We're going after the tenders that fire services and grid operators put out, and we need a folding heavy-lift quadcopter with one battery and a stabilised three-axis camera. Crews use it to search at night, inspect lines and carry a rope or a radio to people who can't be reached. It has to lift 10 kg of cargo. The tenders ask for 52 minutes of hover with the camera and no cargo, and I want 20 minutes with the full 10 kg. Take-off mass must stay under 25 kg, cargo included, or the buyers need another class of approval.

It travels in their standard case, 620 x 470 x 310 mm inside; the propellers may be packed beside it. Crews open and fold it by hand, without tools. It works outdoors from -20 to 50 °C, and the tender says IP55. The camera head needs zoom, thermal and laser distance. It must look from 40 degrees up to straight down, and 80 degrees to either side. Their cargo hook bolts on with four M5 screws, 90 mm apart lengthwise and 100 mm across, under the centre of mass. Their searchlight draws 120 W through USB-C, and they want sockets on top and on both sides.

Plan for 1,500 a year. Tenders are won on price, so parts and assembly should come in below 7,000 euros, battery and camera included. Buyers also score repair: their own workshop must be able to change a propeller or a motor with hex keys and no soldering.

**Design reasoning**

**What four rotors must lift**

I set a design mass of 15.0 kg without cargo, so 25.0 kg with it. Each rotor then lifts 15.0 x 9.81 / 4 = 37 N in a light hover, and 61 N at the 25 kg limit. For gusts and climbs I size the arms for 110 N each.

Landing is the other case. The front feet reach about 35 mm lower than the rear ones and touch first. At twice the weight of 25 kg, each front leg takes about 245 N. Once all four feet are down, each rear one takes about 60 N. I allow 120 N there for uneven landings.

**The case sets the propeller**

A large, slow propeller hovers on less power, but its arm must fold into 620 mm. With 716 mm propellers the motors stand 504 mm from where each pair of arms crosses, and the folded airframe is about 550 mm long. An 800 mm propeller needs arms some 65 mm longer, which makes about 680 mm. A 600 mm one fits easily, but ideal hover power rises by 716/600, a fifth, and even a pack of 1,460 Wh, which gives 52 minutes with 716 mm, would last only 52 x 600 / 716 = 44 minutes. So 716 mm it is, with 234 mm pitch and two hinged blades.

For this propeller I estimate 0.04 N m of torque per newton of thrust. That makes 1.5 N m in a light hover, 2.4 N m at 25 kg and 4.4 N m at 110 N. A direct-drive motor with a 14 mm stator gives 2.2 N m. A loaded hover would sit slightly above that, and a burnt winding drops the aircraft. The stator is therefore 17.2 mm high, for 2.2 x 17.2 / 14 = 2.7 N m, a tenth above that load, and 4.5 N m peak. The motor is ordered with this rating in air of 50 °C, and winding temperature has to be tested.

**Folding arms that pass each other**

Arms that fold down would hang more than 360 mm below their hinges, and the case is 310 mm high. They fold sideways instead, through 127 degrees, along the body. Front and rear tubes then lie at the same distance from the centreline and would collide at one height. So the front arms leave the body at 259 mm and carry their motors underneath, and the rear arms leave at 137 mm and carry theirs on top. The rotor discs still end up within about 25 mm of each other in height.

Each arm is a bought carbon tube, 28 mm outside and 25 mm inside. Where it leaves its lug, 120 N at the rear foot gives 120 x 0.307 = 37 N m. Over a section modulus of 785 mm³ that is 47 MPa.

The hinge has an upright 6 mm pin beside the tube. Left to itself, the pin would carry all the flight load. A hand-turned collar, M38 x 1.5, pulls the lug's flange against the end of the root. At 110 N the joint sees 110 x 0.344 = 38 N m. Hand tightening gives less preload than that asks for, so the collar works a little as thrust changes. That can't stay so: a wider flange or a hand lever on the collar must keep the joint shut at 38 N m, and has to be sized before release. Wear and arm vibration are to be tested. A hand-released catch must keep the closed collar from unscrewing in flight. Where it can bear has still to be worked out, since the collar's wings turn ten times and travel 15 mm as it opens. Opening the collar takes ten turns, which is slow, but nothing comes loose and no tool is needed.

**One frame casting, used twice**

The four roots bolt to two die-cast A380 troughs. Front and rear are the same casting, so one die makes 3,000 a year. A screwed 1.9 mm lid closes each trough into a box against twisting. Two 3.04 mm side beams in 7075 join the troughs, located by dowels and held by M5 screws.

Carbon plate beams and magnesium castings would be lighter. The cost aim decides for aluminium: laser-cut plate and ordinary die casting. The price is mass, and a thin margin in the trough. With walls of 2.4 mm, and 4 mm where the horns run in, I estimate about 120 MPa at its worst place at full thrust. The yield is 160 MPa, and I allow 160 / 1.5 = 107 MPa at most. The walls are therefore 3 and 4.8 mm, at least a fifth thicker, which makes about 120 / 1.2 = 100 MPa. That is to be tested first.

The cargo hook screws into four posts on the 90 x 100 mm pattern. They carry the load up to the bent sheet deck, whose tabs pass it to the side beams. The 2 mm belly skin carries none of it.

**One pack, high voltage**

Twelve cells in series give 43.2 V x 29.45 Ah = 1,272 Wh. Six in series would double the current, and with it the wire in every arm. At 43.2 V the aircraft draws 39 A in a light hover and about 84 A with cargo. Four motor peaks of 55 A make 220 A, and the pack's manager and socket are rated at 240 A.

The pack drops in from above. Ribs guide it with about 0.3 mm of play a side, its contacts float by more than that, and two sprung latches hold it.

**Motors that push and pull**

Front rotors push their shafts into the motor and rear rotors pull them out. Each shaft is therefore held both ways by two 6900 bearings. A sleeve between the inner rings takes the shaft screw's clamping force, so none of it passes through the balls.

At 4,450 rpm a blade of about 60 g, with its centre of mass 155 mm from the shaft, pulls with 0.06 x 0.155 x 466² = 2.0 kN. Its shoulder screw is held at both ends, in a milled 7075 hub and in a 7075 plate.

**A camera that needs little torque**

The three gimbal motors give 0.1 N m each. A camera of some 0.7 kg that sits 1 mm off its axis needs only 0.007 N m, so a brass weight trims the balance and small direct motors are enough for that. Wind and the ribbon's drag have still to be added to the sum. Pins stop each axis before the ribbon through the hollow motors can wind up. Four silicone dampers carry the head, each with a loose safety pin through it.

**Tools for 1,500 aircraft**

Skins, battery case, legs and controller lids are injection moulded, with draft and even walls. Motor mounts, controller housings and mount clamps are die cast. One tool for each serves all four arms, which is 6,000 pieces a year. Flat metal parts are laser cut, which needs no die. Hubs and gimbal fittings are milled or turned. Stators, magnet rings, bearings, tubes, cameras, radars and connectors are bought; the rotor motors' bases, bells and shafts are our own.

**Wires through a hinge**

Two 12 AWG leads and a signal pair run through each hinge to a finned speed controller beside the tube. Folding an arm draws about 55 mm of lead, so a loop of 80 mm lies in the trough. Sealed connectors sit at both ends of every tube. Five USB-C modules, one on top and two on each side, share 140 W at up to 28 V.

**Assembly and repair**

Troughs, beams and deck go together first, then flanks, battery bay and arms. The arms' leads are plugged into the two hanging boards from below before the hull closes. Legs, controllers, motor pods, propellers and gimbal follow, then the top cover and the pack.

A propeller comes off with four M3 screws. A motor comes off with its mount: four M3 clamp screws and a plug. The speed controllers are soldered to their tails, so they go back to us.

**Check against the brief**

The model still lacks the collars' catches, hinge joints that stay shut at 38 N m, the propellers' quick-releases, a sealed box for the two hanging boards and cells for 1,460 Wh, and all five hold up its release. The catches come first: without them the closed hinges aren't secured for flight.

- 10 kg cargo: not shown yet. The 4 x 110 N against 245 N of weight is peak lift. At their rating the motors hold 4 x 2.7 / 0.04 = 270 N, only a tenth above the weight, and the torque is an estimate. Torque, winding temperature and frame stress are to be tested.
- 52 minutes: missed, with 45 minutes at 15.0 kg and the pack run empty (1,272 Wh / 1,684 W). I estimate 1,470 W at 13.7 kg, and hover power grows with the mass to the power of 1.5. This stays missed until cells of the same mass and size give 220 A and hold 1,684 W x 52 / 60 = 1,460 Wh, just enough with the pack again run empty. Such cells have still to be found and will cost more, and the hover power in this sum must still be measured.
- 20 minutes with cargo: 21 at 25 kg with the pack run empty (1,272 Wh / 3,624 W), but only 19 with a tenth kept for landing. Count this as missed until the pack holds the 1,460 Wh: 24 minutes run empty and 22 with that reserve, to be tested.
- Under 25 kg: count this as missed. I estimate 24.97 kg with the cargo, of which the taller stators and their magnets take 4 x 0.073 = 0.29 kg, the thicker troughs 0.06 kg and the heating foil 0.01 kg. That leaves 0.03 kg, too little for four catches, four quick-releases, the hinges' wider flanges or levers and the boards' sealed box. What these add must be saved elsewhere, and the first aircraft must be weighed.
- Case: met, about 550 x 425 x 275 mm with the propellers packed apart.
- No tools to open or fold: met for arms, legs and blades. Missed where the propellers are packed apart, since taking them off needs a hex key. Each hub needs a locking quick-release that opens by hand, keyed so that a propeller fits only its own motor; its lock and its key have still to be worked out.
- -20 to 50 °C: to be tested. The pack must start warm in frost, so a 100 W heating foil lies on the cells' upper edges and is fed by the charger before take-off. From -20 to 10 °C it takes about 4.6 kg x 1,000 J/kg K x 30 K / 100 W = 1,380 s, or 23 minutes, without losses. For 50 °C, the heating of the pack and the speed controllers with cargo has yet to be calculated.
- IP55: missed on dust, water to be tested. The skins drain through open holes, breathe through mesh and stand open beside the arms; most modules inside are sealed, and the bare boards are varnished and have sealed plugs. To keep dust out, the two hanging boards need a sealed box, since closed drains would hold the rain in.
- Camera: zoom, thermal and laser distance fitted. Angles met by the joints' travel: 45 degrees up, past straight down, 90 degrees to each side. Looking up to the side, the camera has a front arm and its rotor in view. This is open until the buyers say whether they can work with it; if not, the camera or the front rotors must move.
- Cargo hook pattern: met, 90 x 100 mm, M5. Its place under the centre of mass isn't shown: the pattern's middle is at x = 3 mm, and the centre of mass must be worked out and checked on the first aircraft.
- 120 W by USB-C, top and sides: met, 140 W shared.
- Workshop repair: met for propellers and for motors with their mounts.
- 7,000 euros: not costed. Parts and assembly must be priced at 1,500 a year before release. Aluminium in place of carbon and magnesium, the shared castings and the laser-cut plates serve it.

One more trade-off: the aircraft has no stop button. The stop command comes from the remote control. If that link fails, the flight board is set to bring the aircraft back to its take-off point, land it and stop the rotors by itself; a button could only be reached across them.

design.py (build123d, millimetres) builds the pieces and their assembly, and ends with product, the parts list, where each made piece names the folder of its shop programs. Its other words: bodies: what moves as one, the first standing still; joins: how the copies of a body hold; joints: a tree, each at 0 in the pose drawn; stops: copies that meet at the end of a range; springs: their two ends; cables: drawn only; order: each copy with the way it comes from, and how far; show: about six seconds of the product at work; carries: the load of its use; yearly: how many are made in a year; spec: the ratings, loads, sizes and flows of such a product; drives: what moves each axis; tools: tool points with their payload; balances: it walks, flies, swims or balances; tolerances: datums, sizes and fits that matter, by piece. Part 1 of 5:

FILE: design.py
"""Folding heavy-lift quadcopter with one battery and a three-axis camera gimbal. The nose points to +x."""
import functools
import math
from collections import namedtuple

from build123d import *


def sin(degrees):
    return math.sin(math.radians(degrees))


def cos(degrees):
    return math.cos(math.radians(degrees))


def tan(degrees):
    return math.tan(math.radians(degrees))


UP, DOWN, FORE, AFT, LEFT, RIGHT = (0, 0, 1), (0, 0, -1), (1, 0, 0), (-1, 0, 0), (0, 1, 0), (0, -1, 0)
SIDES = (1, -1)
LOW = (Align.CENTER, Align.CENTER, Align.MIN)
# A hole is "plain", "ream" or "tap" (all three go through), "blind tap", "blind ream", or a "seat" with a flat floor. Threads are ISO metric coarse.
Drilling = namedtuple("Drilling", "at along d depth kind", defaults=["plain"])
PITCH, PILOT_PITCHES, HOLE_LEAD = {2.5: 0.45, 3: 0.5, 4: 0.7, 5: 0.8, 6: 1.0}, 3, 0.6
CLEAR = {2.5: 2.9, 3: 3.4, 4: 4.5, 5: 5.5}
CAP_HEAD = {2.5: (4.5, 2.5, 2), 3: (5.5, 3, 2.5), 4: (7, 4, 3)}  # ISO 4762: diameter, height, key
BUTTON_HEAD = {2.5: (4.7, 1.4, 1.5), 3: (5.7, 1.65, 2), 4: (7.6, 2.2, 2.5), 5: (9.5, 2.75, 3), 6: (10.5, 3.3, 4)}  # ISO 7380
SHEET, CLINCH_D = 1.9, 4.2
CORNER_R, RIB_R, SHARP = 1, 0.5, 40  # in mouldings, walls that meet at more than SHARP degrees have an inside radius, and so have ribs

# ---------------------------------------------------------------- skeleton
ARM_ANGLE, ARM_LENGTH, CANT, FOLD = 50, 504, 6, 127
FRONT_X, FRONT_Z, REAR_X, REAR_Z = 75, 259, -60, 137  # where the axes of each pair of arms cross
PROP_D, PROP_PITCH = 716, 234

# ---------------------------------------------------------------- fuselage skin
WALL, SEAM_TOP, SEAM_LOW, SEAM_Y, BELLY_Z, NOSE_LOW = 2, 254, 137, 58, 106, 234
WIDE, WAIST, KEEL = 100, 90, 63  # half widths at the upper seam, the lower seam and the belly
CROWN_DROP = 9  # the roof falls by this much over the half width WAIST
ROOF = [(-215, 277), (-175, 286), (-137, 290.5), (-70, 292), (50, 292), (115, 291.5), (160, 288.5), (200, 282), (235, 273)]
# A facet is three corners on the left side, anticlockwise seen from outside.
FLANK = [(0, WAIST, SEAM_LOW), (0, WIDE, SEAM_TOP), (50, WIDE, SEAM_TOP)]
BEVEL = [(0, WIDE, SEAM_TOP), (0, WAIST, 283), (50, WAIST, 283)]
TAIL = [(-199, 0, SEAM_LOW), (-207, 0, SEAM_TOP), (-207, 60, SEAM_TOP)]
TAIL_BEVEL = [(-207, 0, SEAM_TOP), (-202, 0, 280), (-207, 60, SEAM_TOP)]
TAIL_FOOT = [(-195, 0, 110), (-199, 0, SEAM_LOW), (-199, 60, SEAM_LOW)]
TAIL_UNDERSIDE = [(-195, 0, 110), (-195, 60, 110), (-120, 60, 100)]
TAIL_CORNER = [(-145, WAIST, SEAM_LOW), (-207, 56, SEAM_TOP), (-147, WIDE, SEAM_TOP)]
CHIN = [(115, 0, SEAM_LOW), (115, 60, SEAM_LOW), (146, 60, 235)]
NOSE_FACE = [(226, 0, SEAM_TOP), (226, 60, SEAM_TOP), (225, 60, 275)]
BODY_FACETS = [
    FLANK, BEVEL, TAIL, TAIL_BEVEL, TAIL_FOOT, TAIL_UNDERSIDE, TAIL_CORNER, CHIN,
    [(0, KEEL, BELLY_Z), (0, WAIST, SEAM_LOW), (50, WAIST, SEAM_LOW)],  # bilge
    [(0, 0, BELLY_Z), (0, KEEL, BELLY_Z), (50, KEEL, BELLY_Z)],  # belly
    [(-147, WIDE, SEAM_TOP), (-207, 56, SEAM_TOP), (-145, WAIST, 283)],  # bevel of the tail's corner
    [(104, 0, BELLY_Z), (104, 60, BELLY_Z), (115, 60, SEAM_LOW)],  # foot of the chin
    [(115, 46, SEAM_LOW), (113, 75, SEAM_LOW), (146, 46, 235)],  # side of the chin
    [(113, 75, SEAM_LOW), (98, WAIST, SEAM_LOW), (144, 75, 235)],  # cheek
]
NOSE_FACETS = [
    NOSE_FACE,
    [(226, 55, SEAM_TOP), (220, 66, SEAM_TOP), (225, 55, 275)],  # corner
    [(220, 66, SEAM_TOP), (185, 78, SEAM_TOP), (219, 65, 275)],  # side
    [(226, 0, SEAM_TOP), (225, 0, 240), (226, 55, SEAM_TOP)],  # the same three below the seam
    [(226, 55, SEAM_TOP), (225, 55, 240), (220, 66, SEAM_TOP)],
    [(220, 66, SEAM_TOP), (219, 65, 235), (185, 78, SEAM_TOP)],
    [(185, 0, 234), (185, 60, 234), (226, 60, 248)],  # underside
    [(185, 54, 234), (185, 78, 235), (226, 54, 248)],
    [(140, 0, 234), (140, 60, 234), (185, 60, 234)],
    [(185, 78, SEAM_TOP), (110, 85, SEAM_TOP), (185, 77, 275)],  # root, inside the shoulders
    [(100, 0, 230), (100, 0, 290), (100, 60, 290)],
]
FRONT_SHOULDER_FACETS = [
    [(183, 98, SEAM_TOP), (140, 134, SEAM_TOP), (182, 97, 282)],  # face round the arm
    [(183, 98, SEAM_TOP), (182, 97, 230), (140, 134, SEAM_TOP)],
    [(186, 76, SEAM_TOP), (183, 98, SEAM_TOP), (185, 76, 282)],  # front
    [(186, 76, SEAM_TOP), (185, 76, 230), (183, 98, SEAM_TOP)],
    [(134, 134, SEAM_TOP), (90, 99, SEAM_TOP), (139, 133, 282)],  # back
    [(134, 134, SEAM_TOP), (134, 133, 225), (90, 99, SEAM_TOP)],
    [(140, 76, 282), (184, 76, 282), (140, 133, 282)],  # top
    [(183, 76, 279), (183, 98, 279), (174, 98, 282)],  # its slope to the nose
    [(183, 98, 234), (106, 99, 207), (136, 133, 225)],  # underside
    [(100, 53, 200), (190, 53, 200), (190, 50, 290)],  # inner wall, beside the gimbal
]
REAR_SHOULDER_FACETS = [
    TAIL, TAIL_FOOT, TAIL_UNDERSIDE,
    [(-126, 133, SEAM_LOW), (-172, 95, SEAM_LOW), (-126, 132, 162)],  # face round the arm
    [(-126, 133, SEAM_LOW), (-126, 131, 105), (-172, 95, SEAM_LOW)],
    [(-172, 95, SEAM_LOW), (-189, 56, SEAM_LOW), (-171, 95, 162)],  # back; it ends inside the tail's edge, so that the hull draws
    [(-172, 95, SEAM_LOW), (-170, 94, 105), (-189, 56, SEAM_LOW)],
    [(-66, WAIST, SEAM_LOW), (-119, 133, SEAM_LOW), (-85, 96, 178)],  # front
    [(-66, WAIST, SEAM_LOW), (-54, KEEL, BELLY_Z), (-119, 133, SEAM_LOW)],
    [(-85, 96, 178), (-121, 131, 162), (-148, 94, 170)],  # top
    [(-56, 60, 100), (-170, 60, 100), (-122, 131, 106)],  # underside
    [(-56, 0, 100), (-170, 0, 100), (-170, 60, 100)],
    [(-50, 0, 107), (-85, 0, 100), (-85, 60, 100)],  # its slope to the belly
    [(-200, -10, 100), (0, -10, 100), (0, -10, 200)],  # root, inside the body
    [(-45, 0, 100), (-45, 60, 100), (-45, 60, 180)],
]
HEEL_FACETS = [facet for facet in REAR_SHOULDER_FACETS if facet is not TAIL_UNDERSIDE] + [  # each shoulder runs on level beside the rising tail
    [(-120, 63, 100), (-120, 55, 108), (-170, 63, 100)], [(-164, 60, 100), (-171, 60, 108), (-164, 90, 100)],
]
SCOOP_FACETS = [  # the hollow in each flank
    [(0, 93.7, 180), (50, 95, 247), (0, 95, 247)],
    [(0, 95, 247), (50, 95, 247), (50, 100, 252)],
    [(-33, 95, 247), (-39, 100, 252), (-85, 93.7, 180)],
    [(82, 95, 247), (82, 93.7, 180), (87, 100, 252)],
]
THROAT_HALF = 45  # the round between the chin's middle facet and the nose
CHIN_PANEL = [(119, 0, 150), (139, 50, 226), (119, 50, 150)]
CHIN_SCOOP_FACETS = [CHIN_PANEL, [(139, 0, 226), (144, 0, 228), (139, 50, 226)], [(139, 36, 226), (143, 41, 226), (119, 36, 150)],
                     [(0, 0, 231), (10, 0, 231), (0, 10, 231)], [(0, 45, 0), (0, 45, 10), (10, 45, 0)]]

# ---------------------------------------------------------------- centre frame
ROOT_R, ROOT_HALF_W, ROOT_HALF_H, ROOT_FLANGE = 123, 23, 19.5, 6  # the hinge root's flange; R counts along the arm from where the axes cross
ROOT_FLANGE_H = ROOT_HALF_H + 0.2
ROOT_BOLTS = [(t * 18.5, h * 14.5) for t in SIDES for h in SIDES]
BULK_IN, BULK_OUT, BULK_END_HALF, BULK_WALL, BULK_SIDE_WALL, BULK_END_WALL, BULK_STOCK = 44, 97, 25.5, 3, 4.8, 6.5, 0.9
HORN_X, HORN_PAD_X, HORN_Y, HORN_BLEND = 6, 32.6, 75.7, 7
HORN_CORE = (41.1, 80.6, 4.6, 17)  # x, y, diameter and depth of the pins that core the horn's root from both sides
HORN_BOLTS, HORN_DOWELS = [(12.5, 12.5), (27, 12.5), (27, -7)], [(11.5, 3.5), (28.5, 2.75)]  # x, z
FRAME_DOWEL, DOWEL_SLIP, ROOT_DOWELS, ROOT_DOWEL_DEPTH = (4, 10), 0.03, (-18, 18), 3.5
BULK_RIM, BULK_LID_HALF, BULK_RAIL = ROOT_HALF_H - SHEET, 72, 1.5  # the lid lies flush in the trough's rim; the modules stand on rails, out of the wet
BULK_LID_SCREWS = [(x, side * y) for x, y in ((48.5, 30), (48.5, 66), (92.5, 12), (92.5, 66)) for side in SIDES]
BULK_LID_PORTS = [(72, 0), (88.5, 0)]  # for the leads of the top port and of the radio
COVER_POST, HULL_POST = (62, 35), (88.5, 20)  # the bulkhead's screw bosses
BULK_CABLE_D, BULK_CABLE_Y, BULK_FLOOR_HOLE, BULK_DRAINS = 22, 49, (62, 57), [(82, y * 46) for y in SIDES]  # an arm's plugs pass these holes
BEAM_OUT, BEAM_T = 85.9, 3.04
BEAM_Y = BEAM_OUT - BEAM_T
BEAM_OUTLINE = [(-93, 120), (-85, 120), (-65, 140), (98, 136), (108, 170), (108, 278), (81, 278), (65, 246), (-93, 246)]
BEAM_WINDOWS = [[(-40, 148), (28, 148), (28, 168), (-40, 168)], [(-81, 178), (-81, 222), (-46, 222)], [(-58, 183), (-20, 231), (14, 183)],
                [(-2, 233), (52, 233), (27, 192)], [(44, 190), (70, 224), (96, 224), (96, 190)]]
FLANK_SCREWS = [(-78, 235), (66, 235), (-52, 172), (52, 176)]  # x, z
DECK_Z, DECK_X, DECK_HALF, DECK_BEND = 159, (-143.5, 111), 72, 2
DECK_TOP = DECK_Z + SHEET
DECK_TABS, DECK_TAB_Z = [(-66, -41), (30, 62)], 142
DECK_SCREWS = [(x, 147.5) for x in (-60, -47, 37, 55)]
DECK_WINDOWS = [(-128, -108, -45, 45), (-8, 30, -22, 22), (44, 76, -22, 22), (-22, 30, 44, 60), (-22, 30, -60, -44)]
UPRIGHT_HALF, UPRIGHT_TOP = 40, 232
POST_PLACES, POST_D = [(x, y * 50) for x in (48, -42) for y in SIDES], 9.5
BAY_SLEEVE, HULL_SLEEVE = (4.3, 6.5), (5.3, 7.5)  # bore and outside; the posts' screws clamp these and spare the plastic
BAY_DRAINS, HULL_DRAINS, DRAIN_D = [(x, y * 64) for x in (-129, 104) for y in SIDES], [(-105, 0, 100), (95, 0, BELLY_Z)], 4
POST_Z = BELLY_Z + WALL
POST_LENGTH, POST_THREAD = DECK_Z - POST_Z, 11
POST_PROFILE = [(0, 0), (4.25, 0), (POST_D / 2, 0.5), (POST_D / 2, POST_LENGTH - 0.5), (4.25, POST_LENGTH), (0, POST_LENGTH)]

# ---------------------------------------------------------------- boards and computer
BOARD_T, STANDOFF_L, BOARD_HOLE, HEAVY_HOLE, PHASE_HOLE = 1.6, 8, 3.2, 2.8, 2.2
XT60_PITCH, XT60_HOLE, SENSOR_DAMPER = 7.2, 4.5, (8, 8, 4, 1.5)  # the damper's ball, height, neck and bore
PACK_VOLTS, PACK_AMPS, PEAK_AMPS = 43.2, 240, 55  # the pack bears the peak current of all four rotors
BOARD_Z, FLIGHT_Z = DECK_TOP - STANDOFF_L, DECK_Z - SENSOR_DAMPER[1]  # both boards hang under the deck, their parts downward
POWER_BOARD, POWER_HOLES = (-38, 107, -44, 44), [(x, y * 38) for x in (-31, 58, 100) for y in SIDES]
FLIGHT_BOARD, FLIGHT_HOLES = (-102, -42, -35, 35), [(x, y * 27) for x in (-96.5, -47.5) for y in SIDES]
LANES, RISERS = (-4, 0, 4), (72, 68, 77)  # an arm's plus, minus and signal lead side by side; where the front ones rise
ARM_PLUGS_X, PAD_Y = (79, -9), 37  # for the front and the rear arms
FRONT_PADS, REAR_PADS = [(x + XT60_PITCH / 2, x - XT60_PITCH / 2) for x in ARM_PLUGS_X]  # plus and minus
SIGNAL_PADS, SIGNAL_Y = (-58, -86), 28  # on the flight board
PORT_PADS, PORT_PAD_Y = (12, 27), 39
TOP_PORT_PAD, GIMBAL_PAD, BEACON_PADS, COMPUTER_PAD, SUPPLY_PAD = (42, PORT_PAD_Y), (4, -17), [(-11, 27), (-20, 27)], (-31, 20), (-31, 0)
FLIGHT_SUPPLY_PAD, LINK_PAD, COMPASS_PAD, RECEIVER_PAD, RADAR_PAD = (-49, 0), (-95, -14), (-95, 14), (-49, -15), (-49, 15)
SOCKET_X, SOCKET_SIZE, SOCKET_TOP, BLADE_Y, BLADE_SIZE, BLADE_FLOAT = 98, (12, 50), 165.5, 15, (3, 16, 12), 0.6
DATA_PINS, DATA_PIN_D, DATA_HOLE = [(SOCKET_X, y * 2.54) for y in (-1, 0, 1)], 0.8, 1  # the pack's SMBus: data, ground, clock
SOCKET_PINS = [(SOCKET_X + x, side * BLADE_Y + y) for side in SIDES for x in (0, -4, 4) for y in (0, -4, 4)]
COMPUTER_Z, COMPUTER_SIZE, COMPUTER_PITCH = 198, (70, 50, 6), 32
SINK_SIZE, SINK_BASE, SINK_FIN, SINK_FINS = (60, 42, 14), 3, 1.4, (-20.3, -11.7, -7, -2.3, 2.3, 7, 11.7, 20.3)
FAN_SIZE, FAN_T = 40, 10

# ---------------------------------------------------------------- shells
SEAM_DRAFT, RIB_DRAFT = 0.7, 0.8
BATTERY_X, BATTERY_HALF, BATTERY_Z, BATTERY_CORNER, BAY_PLAY = (-137, 115), 72.5, 166, 5, 0.8
BAY_TOP, BAY_WALL, BAY_RUNNERS = 280, 1.8, (-62, -36, 36, 62)
GUIDES_X, GUIDES_Y, GUIDE_PLAY, GUIDE_TOP = (-112, 90), (-48, 48), 0.35, 262  # ribs that locate the pack, so that its contacts don't
EJECTORS_X, EJECTOR = (-72, 66), (20, 50, 5)  # foam that holds the pack up to its hooks with 120 N, and lifts it clear once they are drawn
CAMERA_D, BEACON_D = 12, 8
FRONT_CAMERA, SIDE_CAMERAS, SIDE_CAMERA_Z = (46, 263), (46, -91), 269
REAR_CAMERA, DOWN_CAMERA = (40, 266), (-181, 47)
TOP_BEACON_X, LOW_BEACON_X, TOP_PORT_X = 178, -150, 147
RADAR_SIZE, TOP_RADAR_X, LOW_RADAR_X, NOSE_RADAR_Z, COMPASS_SIZE = (22, 18, 4), -170, -175, 264, (14, 10, 4)
PORT_X, PORT_Z, PORT_SIZE = (-23, 11), 158, (28, 12)
NAIL_D = 12.7  # a relief across a port's window, where the gate is drilled away
VENT_X, VENT_Z, VENT_COUNT, VENT_PITCH, VENT_GAP = (-186, -150), 174, 10, 5, 2.8
VENT_MESH, LIP_X = (49, 52), (-140, 85)  # behind the slots; the lip stands under the top cover's edge
TAIL_SCREWS, NOSE_SCREW, NOSE_BOSS_Z = [(-158.7, 85.3), (-185, 66)], (199, 35), 262
GIMBAL_TOWERS, CRADLE_Z = [(158, 40), (199, 50)], 215
CHIN_CABLE, GROMMET_D, GROMMET_BORE = (40, 144), 8, 5.5  # y, z
# The opening round an arm, in the frame of its hinge: it lets the root in and the arm swing to +y.
ARM_WINDOW = [
    [(122, 0, -2), (122.5, 0, 21), (122, 10, -2)], [(122, 0, -2), (122, 10, -2), (122.5, 0, -21)],
    [(122, -24, -2), (150, -24, -2), (122, -23.5, 21)], [(122, -24, -2), (122, -23.5, -21), (150, -24, -2)],
    [(122, 0, 20), (150, 0, 20.5), (122, 10, 20)], [(122, 0, -20), (122, 10, -20), (150, 0, -20.5)],
    [(160, 0, 0), (160, 10, 0), (160, 0, 10)], [(0, 60, 0), (0, 60, 10), (10, 60, 0)],
]

# ---------------------------------------------------------------- battery
CASE_TOP, CASE_WALL, LID_WALL = 277, 1.6, 2
GROOVE_Z, GROOVE_Y, GROOVE_R, HANDLE_X, HANDLE_BAR, FINGER_X, FINGER_HALF = 279, (58, 69.6), 0.8, -11, (98, 111), 84, 49
HANDLE_PIVOT_Z, HANDLE_HEEL, HANDLE_WALL, PIN_D, PIN_L = 283, 3.5, 2.5, 3, 20
LATCH_X, LATCH_Y, LATCH_TOP, LATCH_TRAVEL, HOOK_X, HOOK_Y, HOOK_TOP = (-47, -19), 57, 286.6, 3, (-38.5, -27.5), 75, 283.4
LATCH_SEAT, LATCH_RIB, HOOK_RAMP = LATCH_Y - LATCH_TRAVEL, (2.5, 290.5), (2, 62)  # the rib's width and top; the ramp's reach and angle
LATCH_MID, LATCH_PINS, LATCH_CORES = sum(LATCH_X) / 2, (-43.2, -22.8), (-5.4, 5.4)
GRILLE_AT, GRILLE_SIZE, GRILLE_T, GRILLE_SLOTS = (-93, 36), (60, 47), 2, 10
GATE_RELIEF = (0.6, 5)  # a notch in each grille's pocket that takes the vestige of its gate
PANEL, GAUGE_X = (-30, 68, -39, 39), (-104, -98.5, -93, -87.5)
SPRING_D, SPRING_WIRE, SPRING_FITTED, SPRING_FREE, SPRING_COILS = 4.5, 0.5, 9, 12, 7
CELL_SIZE, CELL_X, CELLS, CUSHION = (218, 10.5, 103), -131, 12, (200, 10, 9)  # foam grips only the stack's edges; its faces may swell by a tenth
CELL_HEATER = (206, 120, 0.3)  # it lies on the cells' upper edges, as heat spreads far better along their layers than across
GAUGE, GAUGE_Z, GAUGE_LAMP, MESH_T = (-108, -70, -7, 7), 285, 2, 0.2

# ---------------------------------------------------------------- front legs (x forward, y along the pin, z up the leg's plane)
LEG_PIVOT, LEG_SPLAY, LEG_LEAN, LEG_LENGTH = (84, 102, 117), 22, 19, 130
LEG_FOLD = 90 + LEG_LEAN
LEG_TOP, LEG_FOOT, LEG_WALL, LEG_PIN = (13, 9), (7.5, 6), 2.3, 5  # half sizes
CHEEK_R, TANG_R, PRONG_HALF, PRONG_T, LOCK_PLAY, FOLDED_PLAY = 10.3, 16.6, 4, 2.05, 0.15, 0.6  # the lock
NOTCH_Z, HEAD_DRAFT = -PRONG_HALF - 3 * LOCK_PLAY, 1 / 80
KNUCKLE_LOW, KNUCKLE_TOP, KNUCKLE_WALL = -13, 50, 2.2
KNUCKLE_SCREWS = [(x, z) for x in (79.5, 90.5) for z in (142, 152)]  # x, z on the side beam
BUTTON_V, BUTTON_SIZE, BUTTON_H, BUTTON_CHAMFER, BUTTON_BACK, BUTTON_TRAVEL = 27, 14, 5.35, 0.8, 6.9, 3.4
BUTTON_SPRING, BUTTON_STEM, STEM_PLAY, PRONG_CHAMFER = 0.5, (3, 14), 0.1, 0.4  # where the spring is seated; the stem guides the button

# ---------------------------------------------------------------- arm and hinge (x along the arm, +y the way it folds)
TUBE_D, TUBE_BORE, TUBE_X = 28, 25, (167, 452)
PIN_R, PIN_T, HINGE_PIN, EYE_R, LINK_HALF, EAR_TOP, EAR_R = 136, 24, 6, 6.5, 6, 11, 7
LINK_Y, LINK_FILLET, FORGE_STOCK, PIN_GRIP, SMALL_PIN_GRIP = (10.5, 16.2), 4, 1, 0.03, 0.015  # a dowel's hole is reamed under size
SLOT_HALF, SLOT_X = LINK_HALF + 0.15, ROOT_R + ROOT_FLANGE
SPIGOT_X, SEAT_X, ROOT_BORE, BUSH_GRIP = 143.5, 160, 27, 0.04
LOCK_D, LOCK_PITCH, LOCK_RELIEF, THREAD_DEPTH = 38, 1.5, 3.15, 1.05  # M38 x 1.5 on the root's spigot
LOCK_X, LOCK_MINOR, COLLAR_THREAD_END = SPIGOT_X + LOCK_RELIEF, LOCK_D - 1.08 * LOCK_PITCH, SEAT_X - 0.5
LUG_FLANGE_D, LUG_FLANGE_X, SLEEVE_D, LUG_END, LUG_BORE, GLUE_D, CAST_STOCK = 36, 163.5, 31.8, 197, 20, 28.2, 0.5
TUBE_KEY, TUBE_KEY_R = (2.5, 10), 12.7  # a dowel in the lug clocks the tube, and with it the motor's cant
COLLAR_X, COLLAR_D, COLLAR_BAND, COLLAR_TRAVEL, FLUTES = (146, 192), 45, 180, 15, 16
WING_R, WING_T, WING_HOLE = 33, 5, (181, 27.5, 5)
NECK_PLAY, COLLAR_RING, RING_GROOVE = 0.2, (31.5, 2.65), (175, 178.6, 36.2)  # an O-ring, squeezed by a sixth: its drag keeps the collar from shaking loose
ARM_PLUG, MOTOR_PLUG = (19.8, 161, 191), (24.8, 421, 451)  # diameter and ends of the mated pairs in the tube

# ---------------------------------------------------------------- speed controller (z from the tube's axis, aft)
BOX_X, BOX_HALF, BOX_FLOOR, BOX_RIM, BOX_WALL, BOX_TOP, GASKET_T = (258, 409), 28, 20, 28, 2, 34, 1.2
PEDESTALS, PEDESTAL_HALF, PEDESTAL_Z, PEDESTAL_FLOOR = [(260, 290), (348, 404)], 26, 0.5, 6
CLAMP_SCREWS_X, CLAMP_SCREW_Y, CLAMP_Z, CLAMP_FLANGE, CLAMP_R = [(266.5, 283.5), (354.5, 376, 397.5)], 20.3, -0.3, 4, 16.5
LID_SCREWS = [(x, y * CLAMP_SCREW_Y) for x in (CLAMP_SCREWS_X[0][0], CLAMP_SCREWS_X[1][-1]) for y in SIDES]
LID_EARS, EAR_D, EAR_T = [(x, y * 31.3) for x in (313, 356) for y in SIDES], 6.4, 3  # with these no span of the gasket is over 47 mm
WIRE_X, WIRE_D, FIN_X, FIN_COUNT, FIN_PITCH, FIN_Z = (275, 376), 13, 295, 9, 6, 15
BUMP, BUMP_TOP, BOX_CORNER, GASKET_SHEET, GASKET_EDGES = (270, 317, -16, 16), 45, 7, 1.6, (-0.2, -1.9)
ESC_Z, ESC_BOARD, PAD = 23, (262, 402, -24.3, 24.3), (294, 344, -20, 20)
PAD_T, LID_POSTS, SEALING_WASHER = 1.25, [(320.5, y * 8) for y in SIDES], (3.1, 5.8, 0.5)  # the pad is squeezed by a fifth
ESC_INLET, ESC_PHASES, ESC_LAMP = [(277, 2.75), (277, -2.75), (271.5, 0)], [(373, 0), (377, 2.9), (377, -2.9)], (381.2, 0)  # the wires' pads

# ---------------------------------------------------------------- motor mount (origin on the motor's axis, z towards the motor)
HEAD_R, HEAD_HALF, HEAD_WALL, HEAD_FLOOR, NECK_X, NECK_HALF, SADDLE_X = 29, 16, 2.4, 3, -50, 17, -94
MOUNT_SCREWS, MOUNT_BOSS, MOUNT_COUNTERBORE = [(x, y * 19) for x in (-85, -60) for y in SIDES], 9, 6.5  # DIN 974 for M3
CAP_CIRCLE, CAP_ANGLES = 24.3, (52, 128, 232, 308)
CAP_SCREWS = [(CAP_CIRCLE * cos(a), CAP_CIRCLE * sin(a)) for a in CAP_ANGLES]
MOTOR_BOLTS, MOTOR_PILOT = [(17.5 * cos(a), 17.5 * sin(a)) for a in (0, 90, 180, 270)], 26
VENTS_X, PHASE_X, PHASE_D = (-10, -3.3, 3.3, 10), -35, 9
LAMP_X, LAMP_HALF, LAMP_Z, LAMP_TIP = 29.5, 9.5, (-15.7, 11), 40
CAP_FLANGE, CAP_TOP, CAP_R, REAR_LEG_END, REAR_LEG_D = 2.2, -49, 21, -99, (38, 16)
SPACER_H, BASE_D, KEY_X, LAMP_BOARD, LAMP_PAD = 9, 43, -72, (-11, 11, -15.7, 12.6), (0, -9)
SPACER_DRAIN, SPACER_DRAIN_Z, SPACER_DRAINS = 3, 6.5, (135, 225)  # rain that enters a front mount runs out above the motor's bearing

# ---------------------------------------------------------------- rotor motor (z from its mounting face)
MOTOR_D, BASE_H, SPOKE_Z, SPOKES, STATOR_Z, STATOR_D, STATOR_BORE, SLOTS, POLES = 88, 7, 4, 6, (10.4, 27.6), 80, 28, 36, 42
BEARING_D, BEARING_W, BEARING_Z, SHAFT_D, RING_Z, RING_BORE, BELL_TOP = 22, 6, (0, 21), 10, (7.8, 30), 84.6, 39
BASE_PARTING, SPOKE_DRAFT = SPOKE_Z + 1.5, 3
BASE_TOP, BEARING_GRIP = BEARING_Z[1] + BEARING_W, 0.01  # seats are N7
SHAFT_FOOT, SHAFT_WASHER, SLEEVE_SIZE = 0.3, 1.6, (10.1, 13)  # the screw clamps both inner rings and the sleeve between them, and no load passes the balls
SHAFT_HEAD, SHAFT_THREAD, HUB_BORE = (13, 2.5), Drilling((0, 0, SHAFT_FOOT), UP, 6, 10.5, "blind tap"), 13.1
HUB_SCREWS = [(x * 5, y * 9.7) for x in SIDES for y in SIDES]

# ---------------------------------------------------------------- propeller (z from the bell's face)
BLADE_PIVOT, HUB_T, HUB_PLATE, HUB_END_R, HUB_POST, HUB_POST_R = 22, 8, 3.04, 9, (18, 28), 7
BLADE_ROOT_R, BLADE_NECK, BLADE_ROOT_T, BLADE_BUSH, WASHER_T, BLADE_FOLD = 12.5, (18, 21), 8, (6.1, 13), 1.5, 104  # the eye bears twice the pull at full speed
BLADE_POCKET, BLADE_WEB = [(8.8, 2.5), (6.6, 6), (25, 6)], 3.5  # the neck is cored from both faces
BLADE_PLAY, FRICTION_RING, BOLT_SHOULDER, BOLT_THREAD = 0.2, (13, 2), (6, 16), (5, 6)  # the O-ring is squeezed by a seventh
HUB_GAP = BLADE_ROOT_T + 2 * WASHER_T + BLADE_PLAY
BOLT_SEAT = HUB_T + HUB_GAP + HUB_PLATE - BOLT_SHOULDER[1]
BLADE_TIP = PROP_D / 2 - BLADE_PIVOT
# distance from the pivot, chord, thickness, how far the middle of the chord trails, and the share of the full pitch angle
BLADE_ROWS = [(26, 24, 6, 0.5, 0.12), (40, 34, 5.8, 3, 0.42), (62, 52, 4.8, 7, 0.88), (90, 62, 4.5, 9, 1), (130, 61, 4.2, 8, 1), (180, 53, 3.7, 6, 1),
              (230, 44, 3.2, 5, 1), (280, 34, 2.6, 5, 1), (312, 26, 2.1, 6, 1), (328, 19, 1.7, 8, 1), (BLADE_TIP - 0.4, 10, 1.4, 11, 1)]
BLADE_EDGE, BLADE_CAMBER = 0.9, 0.045

# ---------------------------------------------------------------- gimbal
YAW_X, PITCH_AT, ROLL_TILT = 200, (214, 0, 85), 30  # the camera's corners swing clear of the screws and the ribbon under the yaw plate
YAW_RANGE, ROLL_RANGE, PITCH_RANGE = (-90, 90), (-60, 60), (-135, 45)
GIMBAL_MOTOR_D, GIMBAL_MOTOR_H, GIMBAL_MOTOR_BORE = 35, 12, 7
GIMBAL_BOLTS = [(10 * cos(a), 10 * sin(a)) for a in (0, 120, 240)]
DAMPERS, DAMPER_H, DAMPER_D, DAMPER_NECK, DAMPER_PLATE = [(x, y * 36) for x in (178, 220) for y in SIDES], 12, 13, 6, 1.9
FLOAT_Z = CRADLE_Z + DAMPER_H
DAMPER_BORE, SAFETY_PIN, SAFETY_TOP, SAFETY_DROP = 3, (2, 25, 9), FLOAT_Z + DAMPER_PLATE + 1.6, 22  # diameter, length and head; where its ring sits
NECK_D, COUPLING_Z, COUPLING_D, RING_D, HEAD_D, HEAD_FLANGE = 34, 180, 46, 50, 40, (43.6, 2.5)
COUPLING_PITCH, ZOOM_PITCH, PITCH_BEARING = 1, 0.75, (13 - BEARING_GRIP, 5)  # M46 x 1, M40 x 0.75 and the seat of a 686
YAW_Z, YAW_PLATE = COUPLING_Z - 3 - GIMBAL_MOTOR_H, 3  # the face of the yaw motor's rotor
PITCH_PIN, PITCH_PIN_GRIP = (8, 5.97, 7), 0.04  # its seat in the yoke, and the diameter and length of its nose
YOKE_BAR, YOKE_WEB, YOKE_Y, YOKE_T, YOKE_HUB_R, YOKE_HALF = (66, 72), 3, 52, 5, 18, 11  # along the roll axis, from the pitch axis
ROLL_Z = YOKE_BAR[1] + GIMBAL_MOTOR_H
ROLL_CUP, STRUT_HALF, CAP_D, CAP_H = (74, ROLL_Z + 2.5), 12, 33, 8
CAMERA_REAR, CAMERA_FRONT, CAMERA_Z, CAMERA_HALF, CAMERA_SEAM, CAMERA_WALL = -50, (42, 26), (-41, 40), 50, 8, 1.8  # from the pitch axis
CAMERA_SCREWS, CAMERA_DOWELS, CAMERA_DOWEL = [(-22, 35.4), (12, 35.4), (-26, -36.4), (6, -36.4), (-45.4, 4)], [(-5, 35.4), (-10, -36.4)], (2, 8)  # x, z
TRIM_SIZE, TRIM_AT, ZOOM_BLOCK, PILOT_L = (23, 19.05, 12.7), (24, -15), (42, 42, 70), 7  # a weight on the rear wall brings the camera's centre of mass to its axis
ZOOM_AT, ZOOM_D, HOOD_D, HOOD_L = (-20, 11), 40, 48, 13  # y, z
SMALL_LENSES, THERMAL_AT, THERMAL_D, RANGER_AT, RANGER_SIZE = [(-27, -27), (-7, -27)], (27, -19), 30, (27.5, 19), (17, 27)
PITCH_SEAT_Y, HEAD_PIN_X, PLUG_D, PLUG_H = YOKE_Y - GIMBAL_MOTOR_H, 15.5, 13, 14
FLEX_HOLE, STRUT_PORT, YOKE_PORT, LINER_L, GIMBAL_BOARD_X = 4, 24, 34, 3, -32  # where the ribbon changes sides, and where it ends
STOP_PIN, STOP_REACH, YAW_STOP_R, ROLL_STOP_R, PITCH_STOP_R = 3, 3, 19.5, 28.1, 11  # pins end each axis, so that the ribbon can't be wound up
STOP_GROOVE, STOP_DRAFT = (4, 3.5), 3  # width and depth of the groove for the pitch's pin
YAW_STOP, ROLL_STOP, PITCH_STOP = [(STOP_PIN, span + STOP_REACH) for span in (YAW_PLATE, YOKE_WEB + ROLL_CUP[0] - YOKE_BAR[1], YOKE_T + YOKE_Y - CAMERA_HALF)]


# ================================================================ tools of the drawing board
def block(x0, x1, y0, y1, z0, z1):
    return Solid.make_box(x1 - x0, y1 - y0, z1 - z0, Plane((x0, y0, z0)))


def peg(at, along, d, length, draft=0.0):
    """A cylinder from at, or a cone that narrows by draft degrees a side."""
    plane = Plane(at, z_dir=along)
    if not draft:
        return Solid.make_cylinder(d / 2, length, plane)
    return Solid.make_cone(d / 2, d / 2 - length * tan(draft), length, plane)


def outline(points, radius=0.0):
    clockwise = sum(a[0] * b[1] - a[1] * b[0] for a, b in zip(points, points[1:] + points[:1])) < 0
    with BuildSketch() as sketch:
        Polygon(*(points[::-1] if clockwise else points), align=None)
        if radius:
            fillet(sketch.vertices(), radius)
    return sketch.sketch


def oblong(x0, x1, y0, y1, radius=0.0):
    return outline([(x0, y0), (x1, y0), (x1, y1), (x0, y1)], radius)


def mirrored(points):
    """A closed outline from its half on the +y side."""
    return points + [(x, -y) for x, y in reversed(points) if y]


def prism(sketch, start, end, draft=0.0, plane=Plane.XY):
    """The sketch, laid on plane at start, extruded to end; it narrows by draft degrees on the way."""
    with BuildPart() as part:
        extrude(sketch, abs(end - start), taper=draft)
        if part.part.center().Z * (end - start) < 0:
            mirror(about=Plane.XY, mode=Mode.REPLACE)
    return Compound([solid.transform_shape(plane.offset(start).reverse_transform) for solid in part.solids()])


def dish(sketch, start, end, draft, radius):
    """The same prism with the edges of its lower end rounded."""
    solid = prism(sketch, start, end, draft).solid()
    return solid.fillet(radius, solid.faces().sort_by(Axis.Z)[0].edges())


def boss(at, along, d, length, draft):
    """A peg with a rounded root, to stand on a flat wall."""
    with BuildPart() as part:
        add([peg(at, along, d, length, draft), peg(at, -Vector(along), d + 3 * RIB_R, RIB_R)])
        fillet(corners_of(part.part), RIB_R)
    return part.part


def turned(profile, axis=Axis.Z):
    """A profile of (radius, length) points, revolved about Z or X."""
    with BuildPart() as part:
        with BuildSketch(Plane.XZ):
            Polygon(*(profile if axis == Axis.Z else [(x, r) for r, x in profile]), align=None)
        revolve(axis=axis)
    return part.part


def drill(holes):
    """Cuts a table of holes out of the part that is being built."""
    tools = []
    for hole in holes:
        start = Vector(hole.at) - Vector(hole.along).normalized() * HOLE_LEAD
        tools.append(peg(start, hole.along, hole.d, hole.depth + HOLE_LEAD * (1 if hole.kind in ("blind tap", "seat") else 2)))
        if hole.kind == "blind tap":
            tools.append(peg(hole.at, hole.along, hole.d - PITCH[hole.d], hole.depth + PILOT_PITCHES * PITCH[hole.d]))
    add(tools, mode=Mode.SUBTRACT)


def corners_of(shape, longer=0, sharp=SHARP, hollow=True):
    """The edges of a shape's sharp inside corners, or of its outside ones."""
    sides = {}
    for face in shape.faces():
        for edge in face.edges():
            sides.setdefault(edge, []).append((face, edge))
    found = ShapeList()
    for (first, edge), (second, _) in (pair for pair in sides.values() if len(pair) == 2):
        a, b = first.normal_at(edge @ 0.5), second.normal_at(edge @ 0.5)
        if edge.length > longer and a.get_angle(b) > sharp and (a.cross(b).dot(edge % 0.5) < 0) == hollow:
            found.append(edge)
    return found


def boss_roots(shape):
    return corners_of(shape, longer=20).filter_by(lambda edge: edge.is_closed)


def on_facet(corners, x=None, y=None, z=None, side=1, inset=0.0):
    """A plane on a facet, facing out, at the point that has the two coordinates given."""
    plane = facet_plane(corners)
    o, n, point = list(plane.origin), list(plane.z_dir), [x, y, z]
    k = point.index(None)
    point[k] = o[k] - sum(n[i] * (point[i] - o[i]) for i in range(3) if i != k) / n[k]
    at, out = Vector(point) - plane.z_dir * inset, Vector(n[0], side * n[1], n[2])
    return Plane((at.X, side * at.Y, at.Z), x_dir=(0, 1, 0) if abs(n[1]) < 0.5 else (1, 0, 0), z_dir=out)


# ================================================================ fuselage
def facet_plane(corners):
    a, b, c = map(Vector, corners)
    return Plane(a, z_dir=(b - a).cross(c - a))


def faceted(facets, inset=0.0, both_sides=False):
    """The convex body behind a list of facets, each set in by inset."""
    solid = block(-300, 300, -200, 200, -100, 400)
    for corners in facets:
        plane = facet_plane(corners).offset(-inset)
        solid = solid.split(plane, Keep.BOTTOM)
        if both_sides and abs(plane.z_dir.Y) > 1e-6:
            o, n = plane.origin, plane.z_dir
            solid = solid.split(Plane((o.X, -o.Y, o.Z), z_dir=(n.X, -n.Y, n.Z)), Keep.BOTTOM)
    return solid


def rounded(solid):
    """The solid grown by the corners' radius, which rounds its ridges."""
    return offset(solid.solid(), CORNER_R, kind=Kind.ARC, mode=Mode.PRIVATE)


@functools.cache
def roof(inset=0.0):
    """All that lies under the crowned roof."""
    half = 150
    drop = CROWN_DROP * (half / WAIST) ** 2
    ridge = Edge.make_spline([Vector(x, 0, z - inset) for x, z in ROOF])
    x, z = ROOF[0][0], ROOF[0][1] - inset
    arch = Edge.make_three_point_arc((x, -half, z - drop), (x, 0, z), (x, half, z - drop))
    skin = Face.make_surface_from_array_of_points(
        [[(arch @ (j / 6)) + (ridge @ (i / 16)) - Vector(x, 0, z) for j in range(7)] for i in range(17)], tol=0.02, max_deg=4)
    return Solid.extrude(skin, (0, 0, -220))


def trunk(inset=0.0):
    """Body and nose under the roof."""
    return (faceted(BODY_FACETS, inset, True) + faceted(NOSE_FACETS, inset, True)) & roof(inset)


def scoops(inset=0.0):
    return [faceted(SCOOP_FACETS, -inset), faceted(CHIN_SCOOP_FACETS, -inset, True)]


def shoulders(inset=0.0):
    return [faceted(facets, inset) for facets in (FRONT_SHOULDER_FACETS, REAR_SHOULDER_FACETS, HEEL_FACETS)]


def with_shoulders(body, left_ones):
    with BuildPart() as form:
        add(body)
        for shoulder in left_ones:
            add([shoulder, shoulder.mirror(Plane.XZ)])
    return form.part


def scooped(body, scoop, chin_scoop):
    return body - [scoop, scoop.mirror(Plane.XZ), chin_scoop]


@functools.cache
def fuselage(inset=0.0):
    """The whole form with its edges sharp, set in by inset."""
    return with_shoulders(scooped(trunk(inset), *scoops(inset)), shoulders(inset))


@functools.cache
def outer_skin():
    """The facets' ridges stay crisp; the valleys between them are rounded."""
    x, _, z = on_facet(CHIN, y=0, z=NOSE_LOW).origin
    with BuildSketch() as throat:
        add(outline([(x, z), (x + 2, z), (x - 2, z + 2), (on_facet(CHIN, y=0, z=z - 1).origin.X, z - 1)]))
        fillet(throat.vertices().sort_by_distance((x, z))[0], CORNER_R)
    with BuildPart() as skin:
        add(with_shoulders(scooped(trunk(), *map(rounded, scoops(-CORNER_R))), shoulders()))
        valleys = corners_of(skin.part, longer=10).filter_by_position(Axis.Z, 0, NOSE_LOW + 0.5)
        fillet([edge for edge in valleys if abs(edge.center().Y) > 1], CORNER_R)
        add(prism(throat.sketch, -THROAT_HALF, THROAT_HALF, plane=Plane.XZ))
    return skin.part


@functools.cache
def inner_skin():
    """The room inside the wall and under the rim of the battery's opening, with every corner rounded."""
    inset = WALL + CORNER_R
    rim = prism(battery_plan(BAY_PLAY + BAY_WALL + CORNER_R), BAY_TOP - CORNER_R, 300, -1)
    return with_shoulders(rounded(scooped(trunk(inset) - rim, *scoops(inset))), map(rounded, shoulders(inset)))


# ================================================================ centre frame
def along_arm(r, t):
    """x and y, from the crossing of the axes, of a point r along the left arm and t beside it."""
    return r * cos(ARM_ANGLE) - t * sin(ARM_ANGLE), r * sin(ARM_ANGLE) + t * cos(ARM_ANGLE)


def bulkhead_holes():
    holes, dowel_seat = [], FRAME_DOWEL[0] - PIN_GRIP
    for side in SIDES:
        inward = (-cos(ARM_ANGLE), -side * sin(ARM_ANGLE), 0)
        for t, h, d, kind in [(0, 0, 24, "plain")] + [(t, h, 4, "tap") for t, h in ROOT_BOLTS] + [(t, 0, dowel_seat, "ream") for t in ROOT_DOWELS]:
            x, y = along_arm(ROOT_R, t)
            holes.append(Drilling((x, side * y, h), inward, d, BULK_END_WALL + 0.7, kind))
        holes += [Drilling((x, side * BEAM_Y, z), (0, -side, 0), 5, BEAM_Y - HORN_Y, "tap") for x, z in HORN_BOLTS]
        holes += [Drilling((x, side * BEAM_Y, z), (0, -side, 0), dowel_seat, BEAM_Y - HORN_Y, "ream") for x, z in HORN_DOWELS]
        holes += [Drilling((BULK_IN, side * BULK_CABLE_Y, 0), FORE, BULK_CABLE_D, 3.6),
                  Drilling((BULK_FLOOR_HOLE[0], side * BULK_FLOOR_HOLE[1], -ROOT_HALF_H), UP, BULK_CABLE_D, BULK_WALL),
                  Drilling((COVER_POST[0], side * COVER_POST[1], BULK_RIM), DOWN, 2.5, 7, "blind tap"),
                  Drilling((HULL_POST[0], side * HULL_POST[1], -ROOT_HALF_H), UP, 3, 7.5, "tap")]
    return holes + [Drilling((x, y, BULK_RIM), DOWN, 2.5, 7, "blind tap") for x, y in BULK_LID_SCREWS]


def trough_corners(horn_side, far_side, end, inner, outer):
    """The two half widths at the trough's ends, how far these reach along the arms, and x of its long walls."""
    rear, front = along_arm(end, horn_side), along_arm(end, -far_side)
    return [(inner, rear[1] - (rear[0] - inner) * tan(ARM_ANGLE)), rear, front, (outer, front[1] - 10)]


def bulkhead_plan():
    """Each horn runs straight on into a side wall of the trough, so that the arm's lift bends no wall out of its plane."""
    _, rear, *front = trough_corners(BULK_END_HALF, BULK_END_HALF, ROOT_R + BULK_STOCK, BULK_IN, BULK_OUT)
    pad = BEAM_Y + BULK_STOCK
    with BuildSketch() as plan:
        add(outline(mirrored([(BULK_IN, HORN_Y), (HORN_X, HORN_Y), (HORN_X, pad), (rear[0] - (rear[1] - pad) / tan(ARM_ANGLE), pad), rear, *front])))
        fillet(plan.vertices().filter_by_position(Axis.X, rear[0] - 1, 200), 1.5)
        fillet(plan.vertices().filter_by_position(Axis.X, BULK_IN - 1, BULK_IN + 1), HORN_BLEND)
    return plan.sketch


def lid_rebate():
    return prism(oblong(0, 150, -BULK_LID_HALF - 0.3, BULK_LID_HALF + 0.3), BULK_RIM, ROOT_HALF_H + 1, -5)


def beam_seat():
    return oblong(-20, HORN_PAD_X + HORN_BLEND, BEAM_Y, BEAM_Y + 30, HORN_BLEND)


@functools.cache
def bulkhead_room():
    corners = trough_corners(BULK_END_HALF - BULK_SIDE_WALL, BULK_END_HALF - BULK_WALL, ROOT_R - BULK_END_WALL, BULK_IN + BULK_WALL, BULK_OUT - BULK_WALL)
    return prism(outline(mirrored(corners), 1.5), ROOT_HALF_H, BULK_WALL - ROOT_HALF_H, 1)


def horn_cores(way):
    x, y, d, depth = HORN_CORE
    return [peg((x, side * y, -way[2] * ROOT_HALF_H), way, d, depth, 1.5) for side in SIDES]


def make_bulkhead(machined=True):
    """A trough that joins two hinge roots; the side beams are dowelled and bolted to its horns."""
    top, floor = ROOT_HALF_H, BULK_WALL - ROOT_HALF_H
    with BuildPart() as bulkhead:
        add(prism(bulkhead_plan(), top, -top, 1))
        add(prism(outline([(0, 10), (0, -21), (28, -21)]), -100, 100, plane=Plane.XZ), mode=Mode.SUBTRACT)
        add(bulkhead_room(), mode=Mode.SUBTRACT)
        for side in SIDES:
            add(peg((COVER_POST[0], side * COVER_POST[1], 1 - top), UP, 7.4, 2 * top - 1, 1.2))
            add(peg((HULL_POST[0], side * HULL_POST[1], 1 - top), UP, 7, 6.5, 3))
            add(prism(oblong(54, 78, side * 14 - 2.5, side * 14 + 2.5, 1), floor, floor + BULK_RAIL, 5))
        add([peg((x, y, 1 - top), UP, 6.8, 2 * top - 1, 1.2) for x, y in BULK_LID_SCREWS])
        add([lid_rebate(), *horn_cores(UP), *horn_cores(DOWN)] + [peg((x, y, -top), UP, 6, BULK_WALL, -3) for x, y in BULK_DRAINS], mode=Mode.SUBTRACT)
        if machined:
            seat = prism(beam_seat(), -25, 25)
            add([seat, seat.mirror(Plane.XZ)] + [Rot(0, 0, side * ARM_ANGLE) * block(ROOT_R, ROOT_R + 5, -30, 30, -25, 25) for side in SIDES], mode=Mode.SUBTRACT)
            drill(bulkhead_holes())
    return bulkhead.part


def make_bulkhead_lid():
    """It closes the trough into a box, which keeps the frame from twisting."""
    holes = [(x, y, CLEAR[2.5]) for x, y in BULK_LID_SCREWS] + [(COVER_POST[0], side * COVER_POST[1], CLEAR[2.5]) for side in SIDES]
    return flat_plate(mirrored([(BULK_IN, BULK_LID_HALF), (BULK_OUT, BULK_LID_HALF)]), holes + [(x, y, GROMMET_D) for x, y in BULK_LID_PORTS], SHEET)


def on_horns(places):
    """x and z on a side beam, for the front and the rear horn."""
    return [(FRONT_X + x, FRONT_Z + z) for x, z in places] + [(REAR_X - x, REAR_Z + z) for x, z in places]


def beam_holes():
    """x, z and diameter of each screw hole in a side beam."""
    return [(x, z, CLEAR[5]) for x, z in on_horns(HORN_BOLTS)] + [(x, z, CLEAR[3]) for x, z in FLANK_SCREWS + DECK_SCREWS + KNUCKLE_SCREWS]

def beam_dowels():
    """At each horn one dowel fits closely; the other only stops it from turning, and has room for the scatter of their distance."""
    fits = [(FRAME_DOWEL[0] + DOWEL_SLIP, "ream"), (FRAME_DOWEL[0] + 0.1, "plain")] * 2
    return [Drilling((x, z, BEAM_T), DOWN, d, BEAM_T, kind) for (x, z), (d, kind) in zip(on_horns(HORN_DOWELS), fits)]


def make_side_beam(machined=True):
    """Drawn flat: its y is the aircraft's z."""
    with BuildPart() as beam:
        with BuildSketch():
            add(outline(BEAM_OUTLINE, 3))
            for window in BEAM_WINDOWS:
                add(outline(window, 3), mode=Mode.SUBTRACT)
            for x, z, d in beam_holes():
                with Locations((x, z)):
                    Circle(d / 2, mode=Mode.SUBTRACT)
        extrude(amount=BEAM_T)
        if machined:
            drill(beam_dowels())
    return beam.part


def deck_plan():
    return oblong(DECK_X[0] + 8, DECK_X[1], -DECK_HALF, DECK_HALF, 3)


def deck_windows():
    return [oblong(*window, 3) for window in DECK_WINDOWS] + [socket_opening()]


def deck_holes():
    return [(x, y, d) for places, d in ((POST_PLACES, CLEAR[4]), (BAY_DRAINS, DRAIN_D + 1), (FLIGHT_HOLES, SENSOR_DAMPER[2])) for x, y in places]


def clinch_holes():
    holes = [Drilling((x, y, DECK_TOP), DOWN, CLINCH_D, SHEET) for x, y in POWER_HOLES]
    holes += [Drilling((x, side * BEAM_Y, z), (0, -side, 0), CLINCH_D, SHEET) for x, z in DECK_SCREWS for side in SIDES]
    return holes + [Drilling((DECK_X[0], y, z), FORE, CLINCH_D, SHEET) for y, z in computer_holes()]


def socket_opening(play=1):
    return oblong(SOCKET_X - SOCKET_SIZE[0] / 2 - play, SOCKET_X + SOCKET_SIZE[0] / 2 + play, -SOCKET_SIZE[1] / 2 - play, SOCKET_SIZE[1] / 2 + play, 1.5)


def computer_holes():
    return [(y * COMPUTER_PITCH / 2, COMPUTER_Z + z * COMPUTER_PITCH / 2) for y in SIDES for z in SIDES]


def make_deck():
    """The floor under the battery: four tabs bent down to the side beams, and an upright for the computer."""
    outer = DECK_BEND + SHEET
    with BuildPart() as deck:
        with BuildSketch(mode=Mode.PRIVATE) as channel:
            add(oblong(-BEAM_Y, BEAM_Y, DECK_TAB_Z - 10, DECK_TOP, outer))
            add(oblong(SHEET - BEAM_Y, BEAM_Y - SHEET, DECK_TAB_Z - 20, DECK_Z, DECK_BEND), mode=Mode.SUBTRACT)
            add(oblong(-100, 100, 0, DECK_TAB_Z), mode=Mode.SUBTRACT)
        for x0, x1 in DECK_TABS:
            add(prism(channel.sketch, x0, x1, plane=Plane.YZ))
        with BuildSketch(Plane.XZ):
            add(oblong(DECK_X[0], DECK_X[0] + 30, DECK_Z, UPRIGHT_TOP + 10, outer))
            add(oblong(DECK_X[0] + SHEET, 0, DECK_TOP, UPRIGHT_TOP + 20, DECK_BEND), mode=Mode.SUBTRACT)
            add(oblong(-200, DECK_X[0] + 12, 0, UPRIGHT_TOP), mode=Mode.INTERSECT)
        extrude(amount=UPRIGHT_HALF, both=True)
        add(prism(deck_plan(), DECK_Z, DECK_TOP))
        add([prism(window, DECK_Z, DECK_TOP) for window in deck_windows()], mode=Mode.SUBTRACT)
        drill(clinch_holes() + [Drilling((x, y, DECK_Z), UP, d, SHEET) for x, y, d in deck_holes()])
    return deck.part


def post_holes():
    return [Drilling((0, 0, 0), UP, 5, POST_THREAD, "blind tap"), Drilling((0, 0, POST_LENGTH), DOWN, 4, POST_THREAD - 1, "blind tap")]


def make_payload_post():
    """An M5 hardpoint: it takes the cargo's weight from the belly up to the deck."""
    with BuildPart() as post:
        add(turned(POST_PROFILE))
        drill(post_holes())
    return post.part


def sink_section():
    half, height = SINK_SIZE[1] / 2, SINK_SIZE[2]
    points = [(-half, 0), (half, 0)]
    for centre in reversed(SINK_FINS):
        a, b = centre + SINK_FIN / 2, centre - SINK_FIN / 2
        points += [(a, SINK_BASE)] * (centre != SINK_FINS[-1]) + [(a, height), (b, height)] + [(b, SINK_BASE)] * (centre != SINK_FINS[0])
    return points


def sink_holes():
    return [Drilling((x * COMPUTER_PITCH / 2, y * COMPUTER_PITCH / 2, 0), UP, CLEAR[3], SINK_BASE) for x in SIDES for y in SIDES]


def make_heat_sink():
    with BuildPart() as sink:
        with BuildSketch(Plane.YZ):
            Polygon(*sink_section(), align=None)
        extrude(amount=SINK_SIZE[0] / 2, both=True)
        drill(sink_holes())
    return sink.part


def bare_board(extent, *holes):
    """holes: pairs of places and their diameter."""
    with BuildPart() as board:
        with BuildSketch():
            add(oblong(*extent, 3))
            for places, d in holes:
                with Locations(*places):
                    Circle(d / 2, mode=Mode.SUBTRACT)
        extrude(amount=BOARD_T)
    return board.part


def make_power_board():
    arms = [(x, side * PAD_Y) for x in FRONT_PADS + REAR_PADS for side in SIDES]
    return bare_board(POWER_BOARD, (POWER_HOLES, BOARD_HOLE), (arms, XT60_HOLE), (SOCKET_PINS, PHASE_HOLE), (DATA_PINS, DATA_HOLE))


def make_flight_board():
    return bare_board(FLIGHT_BOARD, (FLIGHT_HOLES, SENSOR_DAMPER[2]))


# ================================================================ shells
def arm_window(seam):
    """The opening is widest at the seam, so that each shell draws off its mould."""
    return faceted([[(x, y, seam if z == -2 else z) for x, y, z in facet] for facet in ARM_WINDOW])


@functools.cache
def shell():
    """The whole wall of the fuselage, before the seams part it."""
    front = Pos(FRONT_X, 0, FRONT_Z) * Rot(0, 0, ARM_ANGLE) * arm_window(SEAM_TOP - FRONT_Z)
    rear = Pos(REAR_X, 0, REAR_Z) * Rot(0, 0, 180 - ARM_ANGLE) * Rot(180, 0, 0) * arm_window(0)
    with BuildPart() as wall:
        add(outer_skin())
        add(inner_skin(), mode=Mode.SUBTRACT)
        add([front, rear, front.mirror(Plane.XZ), rear.mirror(Plane.XZ)], mode=Mode.SUBTRACT)
    return wall.part


def seam_top(y):
    return SEAM_TOP + (WIDE - y) * tan(SEAM_DRAFT)


def seam_low(y):
    return SEAM_LOW + (y - WAIST) * tan(SEAM_DRAFT)


FLANK_ROOT = [(SEAM_Y, seam_low(SEAM_Y)), (SEAM_Y - 1.5, seam_top(SEAM_Y - 1.5))]
LIP = [(98.4, 251), (98.6, seam_top(98.6)), (97.4, seam_top(97.4)), (96.7, 257), (95.5, 257.1), (96.2, 253)]


def root_plane():
    """Where the left flank meets the hull's chin and tail, facing out."""
    (y0, z0), (y1, z1) = FLANK_ROOT
    return Plane((0, y0, z0), x_dir=FORE, z_dir=(0, z1 - z0, y0 - y1))


def zone(section):
    return prism(outline(section), -250, 250, plane=Plane.YZ)


def flank_zone():
    return zone([*FLANK_ROOT, (150, seam_top(150)), (150, seam_low(150))])


def hull_zone():
    return zone([(y * side, z) for side in SIDES for y, z in [(150, 80), (150, seam_low(150)), *FLANK_ROOT][::side]])


def cover_zone():
    return zone([(y * side, z) for side in SIDES for y, z in [(150, 320), (150, seam_top(150)), FLANK_ROOT[1]][::side]])


def on_roof(x, y=0):
    """A plane on the roof, facing up."""
    point, normal = max(roof().faces(), key=lambda f: f.center().Z).find_intersection_points(Axis((x, y, 0), UP))[0]
    return Plane(point, x_dir=Vector(LEFT) - normal * normal.Y, z_dir=normal if normal.Z > 0 else -normal)


def battery_plan(grow=0.0):
    return oblong(BATTERY_X[0] - grow, BATTERY_X[1] + grow, -BATTERY_HALF - grow, BATTERY_HALF + grow, BATTERY_CORNER + grow)


def cover_cameras():
    planes = [on_facet(NOSE_FACE, y=FRONT_CAMERA[0], z=FRONT_CAMERA[1], side=s) for s in SIDES]
    planes += [on_facet(BEVEL, x=x, z=SIDE_CAMERA_Z, side=s) for x in SIDE_CAMERAS for s in SIDES]
    return planes + [on_facet(TAIL_BEVEL, y=REAR_CAMERA[0], z=REAR_CAMERA[1], side=s) for s in SIDES]


def hull_cameras():
    return [on_facet(TAIL_UNDERSIDE, x=DOWN_CAMERA[0], y=DOWN_CAMERA[1], side=s) for s in SIDES]


def holes_at(planes, d):
    return [Drilling(tuple(p.origin), tuple(-p.z_dir), d + 0.1, WALL) for p in planes]


def cover_holes():
    relief = Drilling(tuple(on_roof(TOP_PORT_X).origin + Vector(0, 0, 0.6)), DOWN, NAIL_D, WALL + 1.7)
    return [relief] + holes_at(cover_cameras(), CAMERA_D) + holes_at([on_roof(TOP_BEACON_X)], BEACON_D)


def tail_boss(y):
    """The top of a flank's screw boss, which falls inward by its draft."""
    return SEAM_TOP + (y - 85) * tan(SEAM_DRAFT)
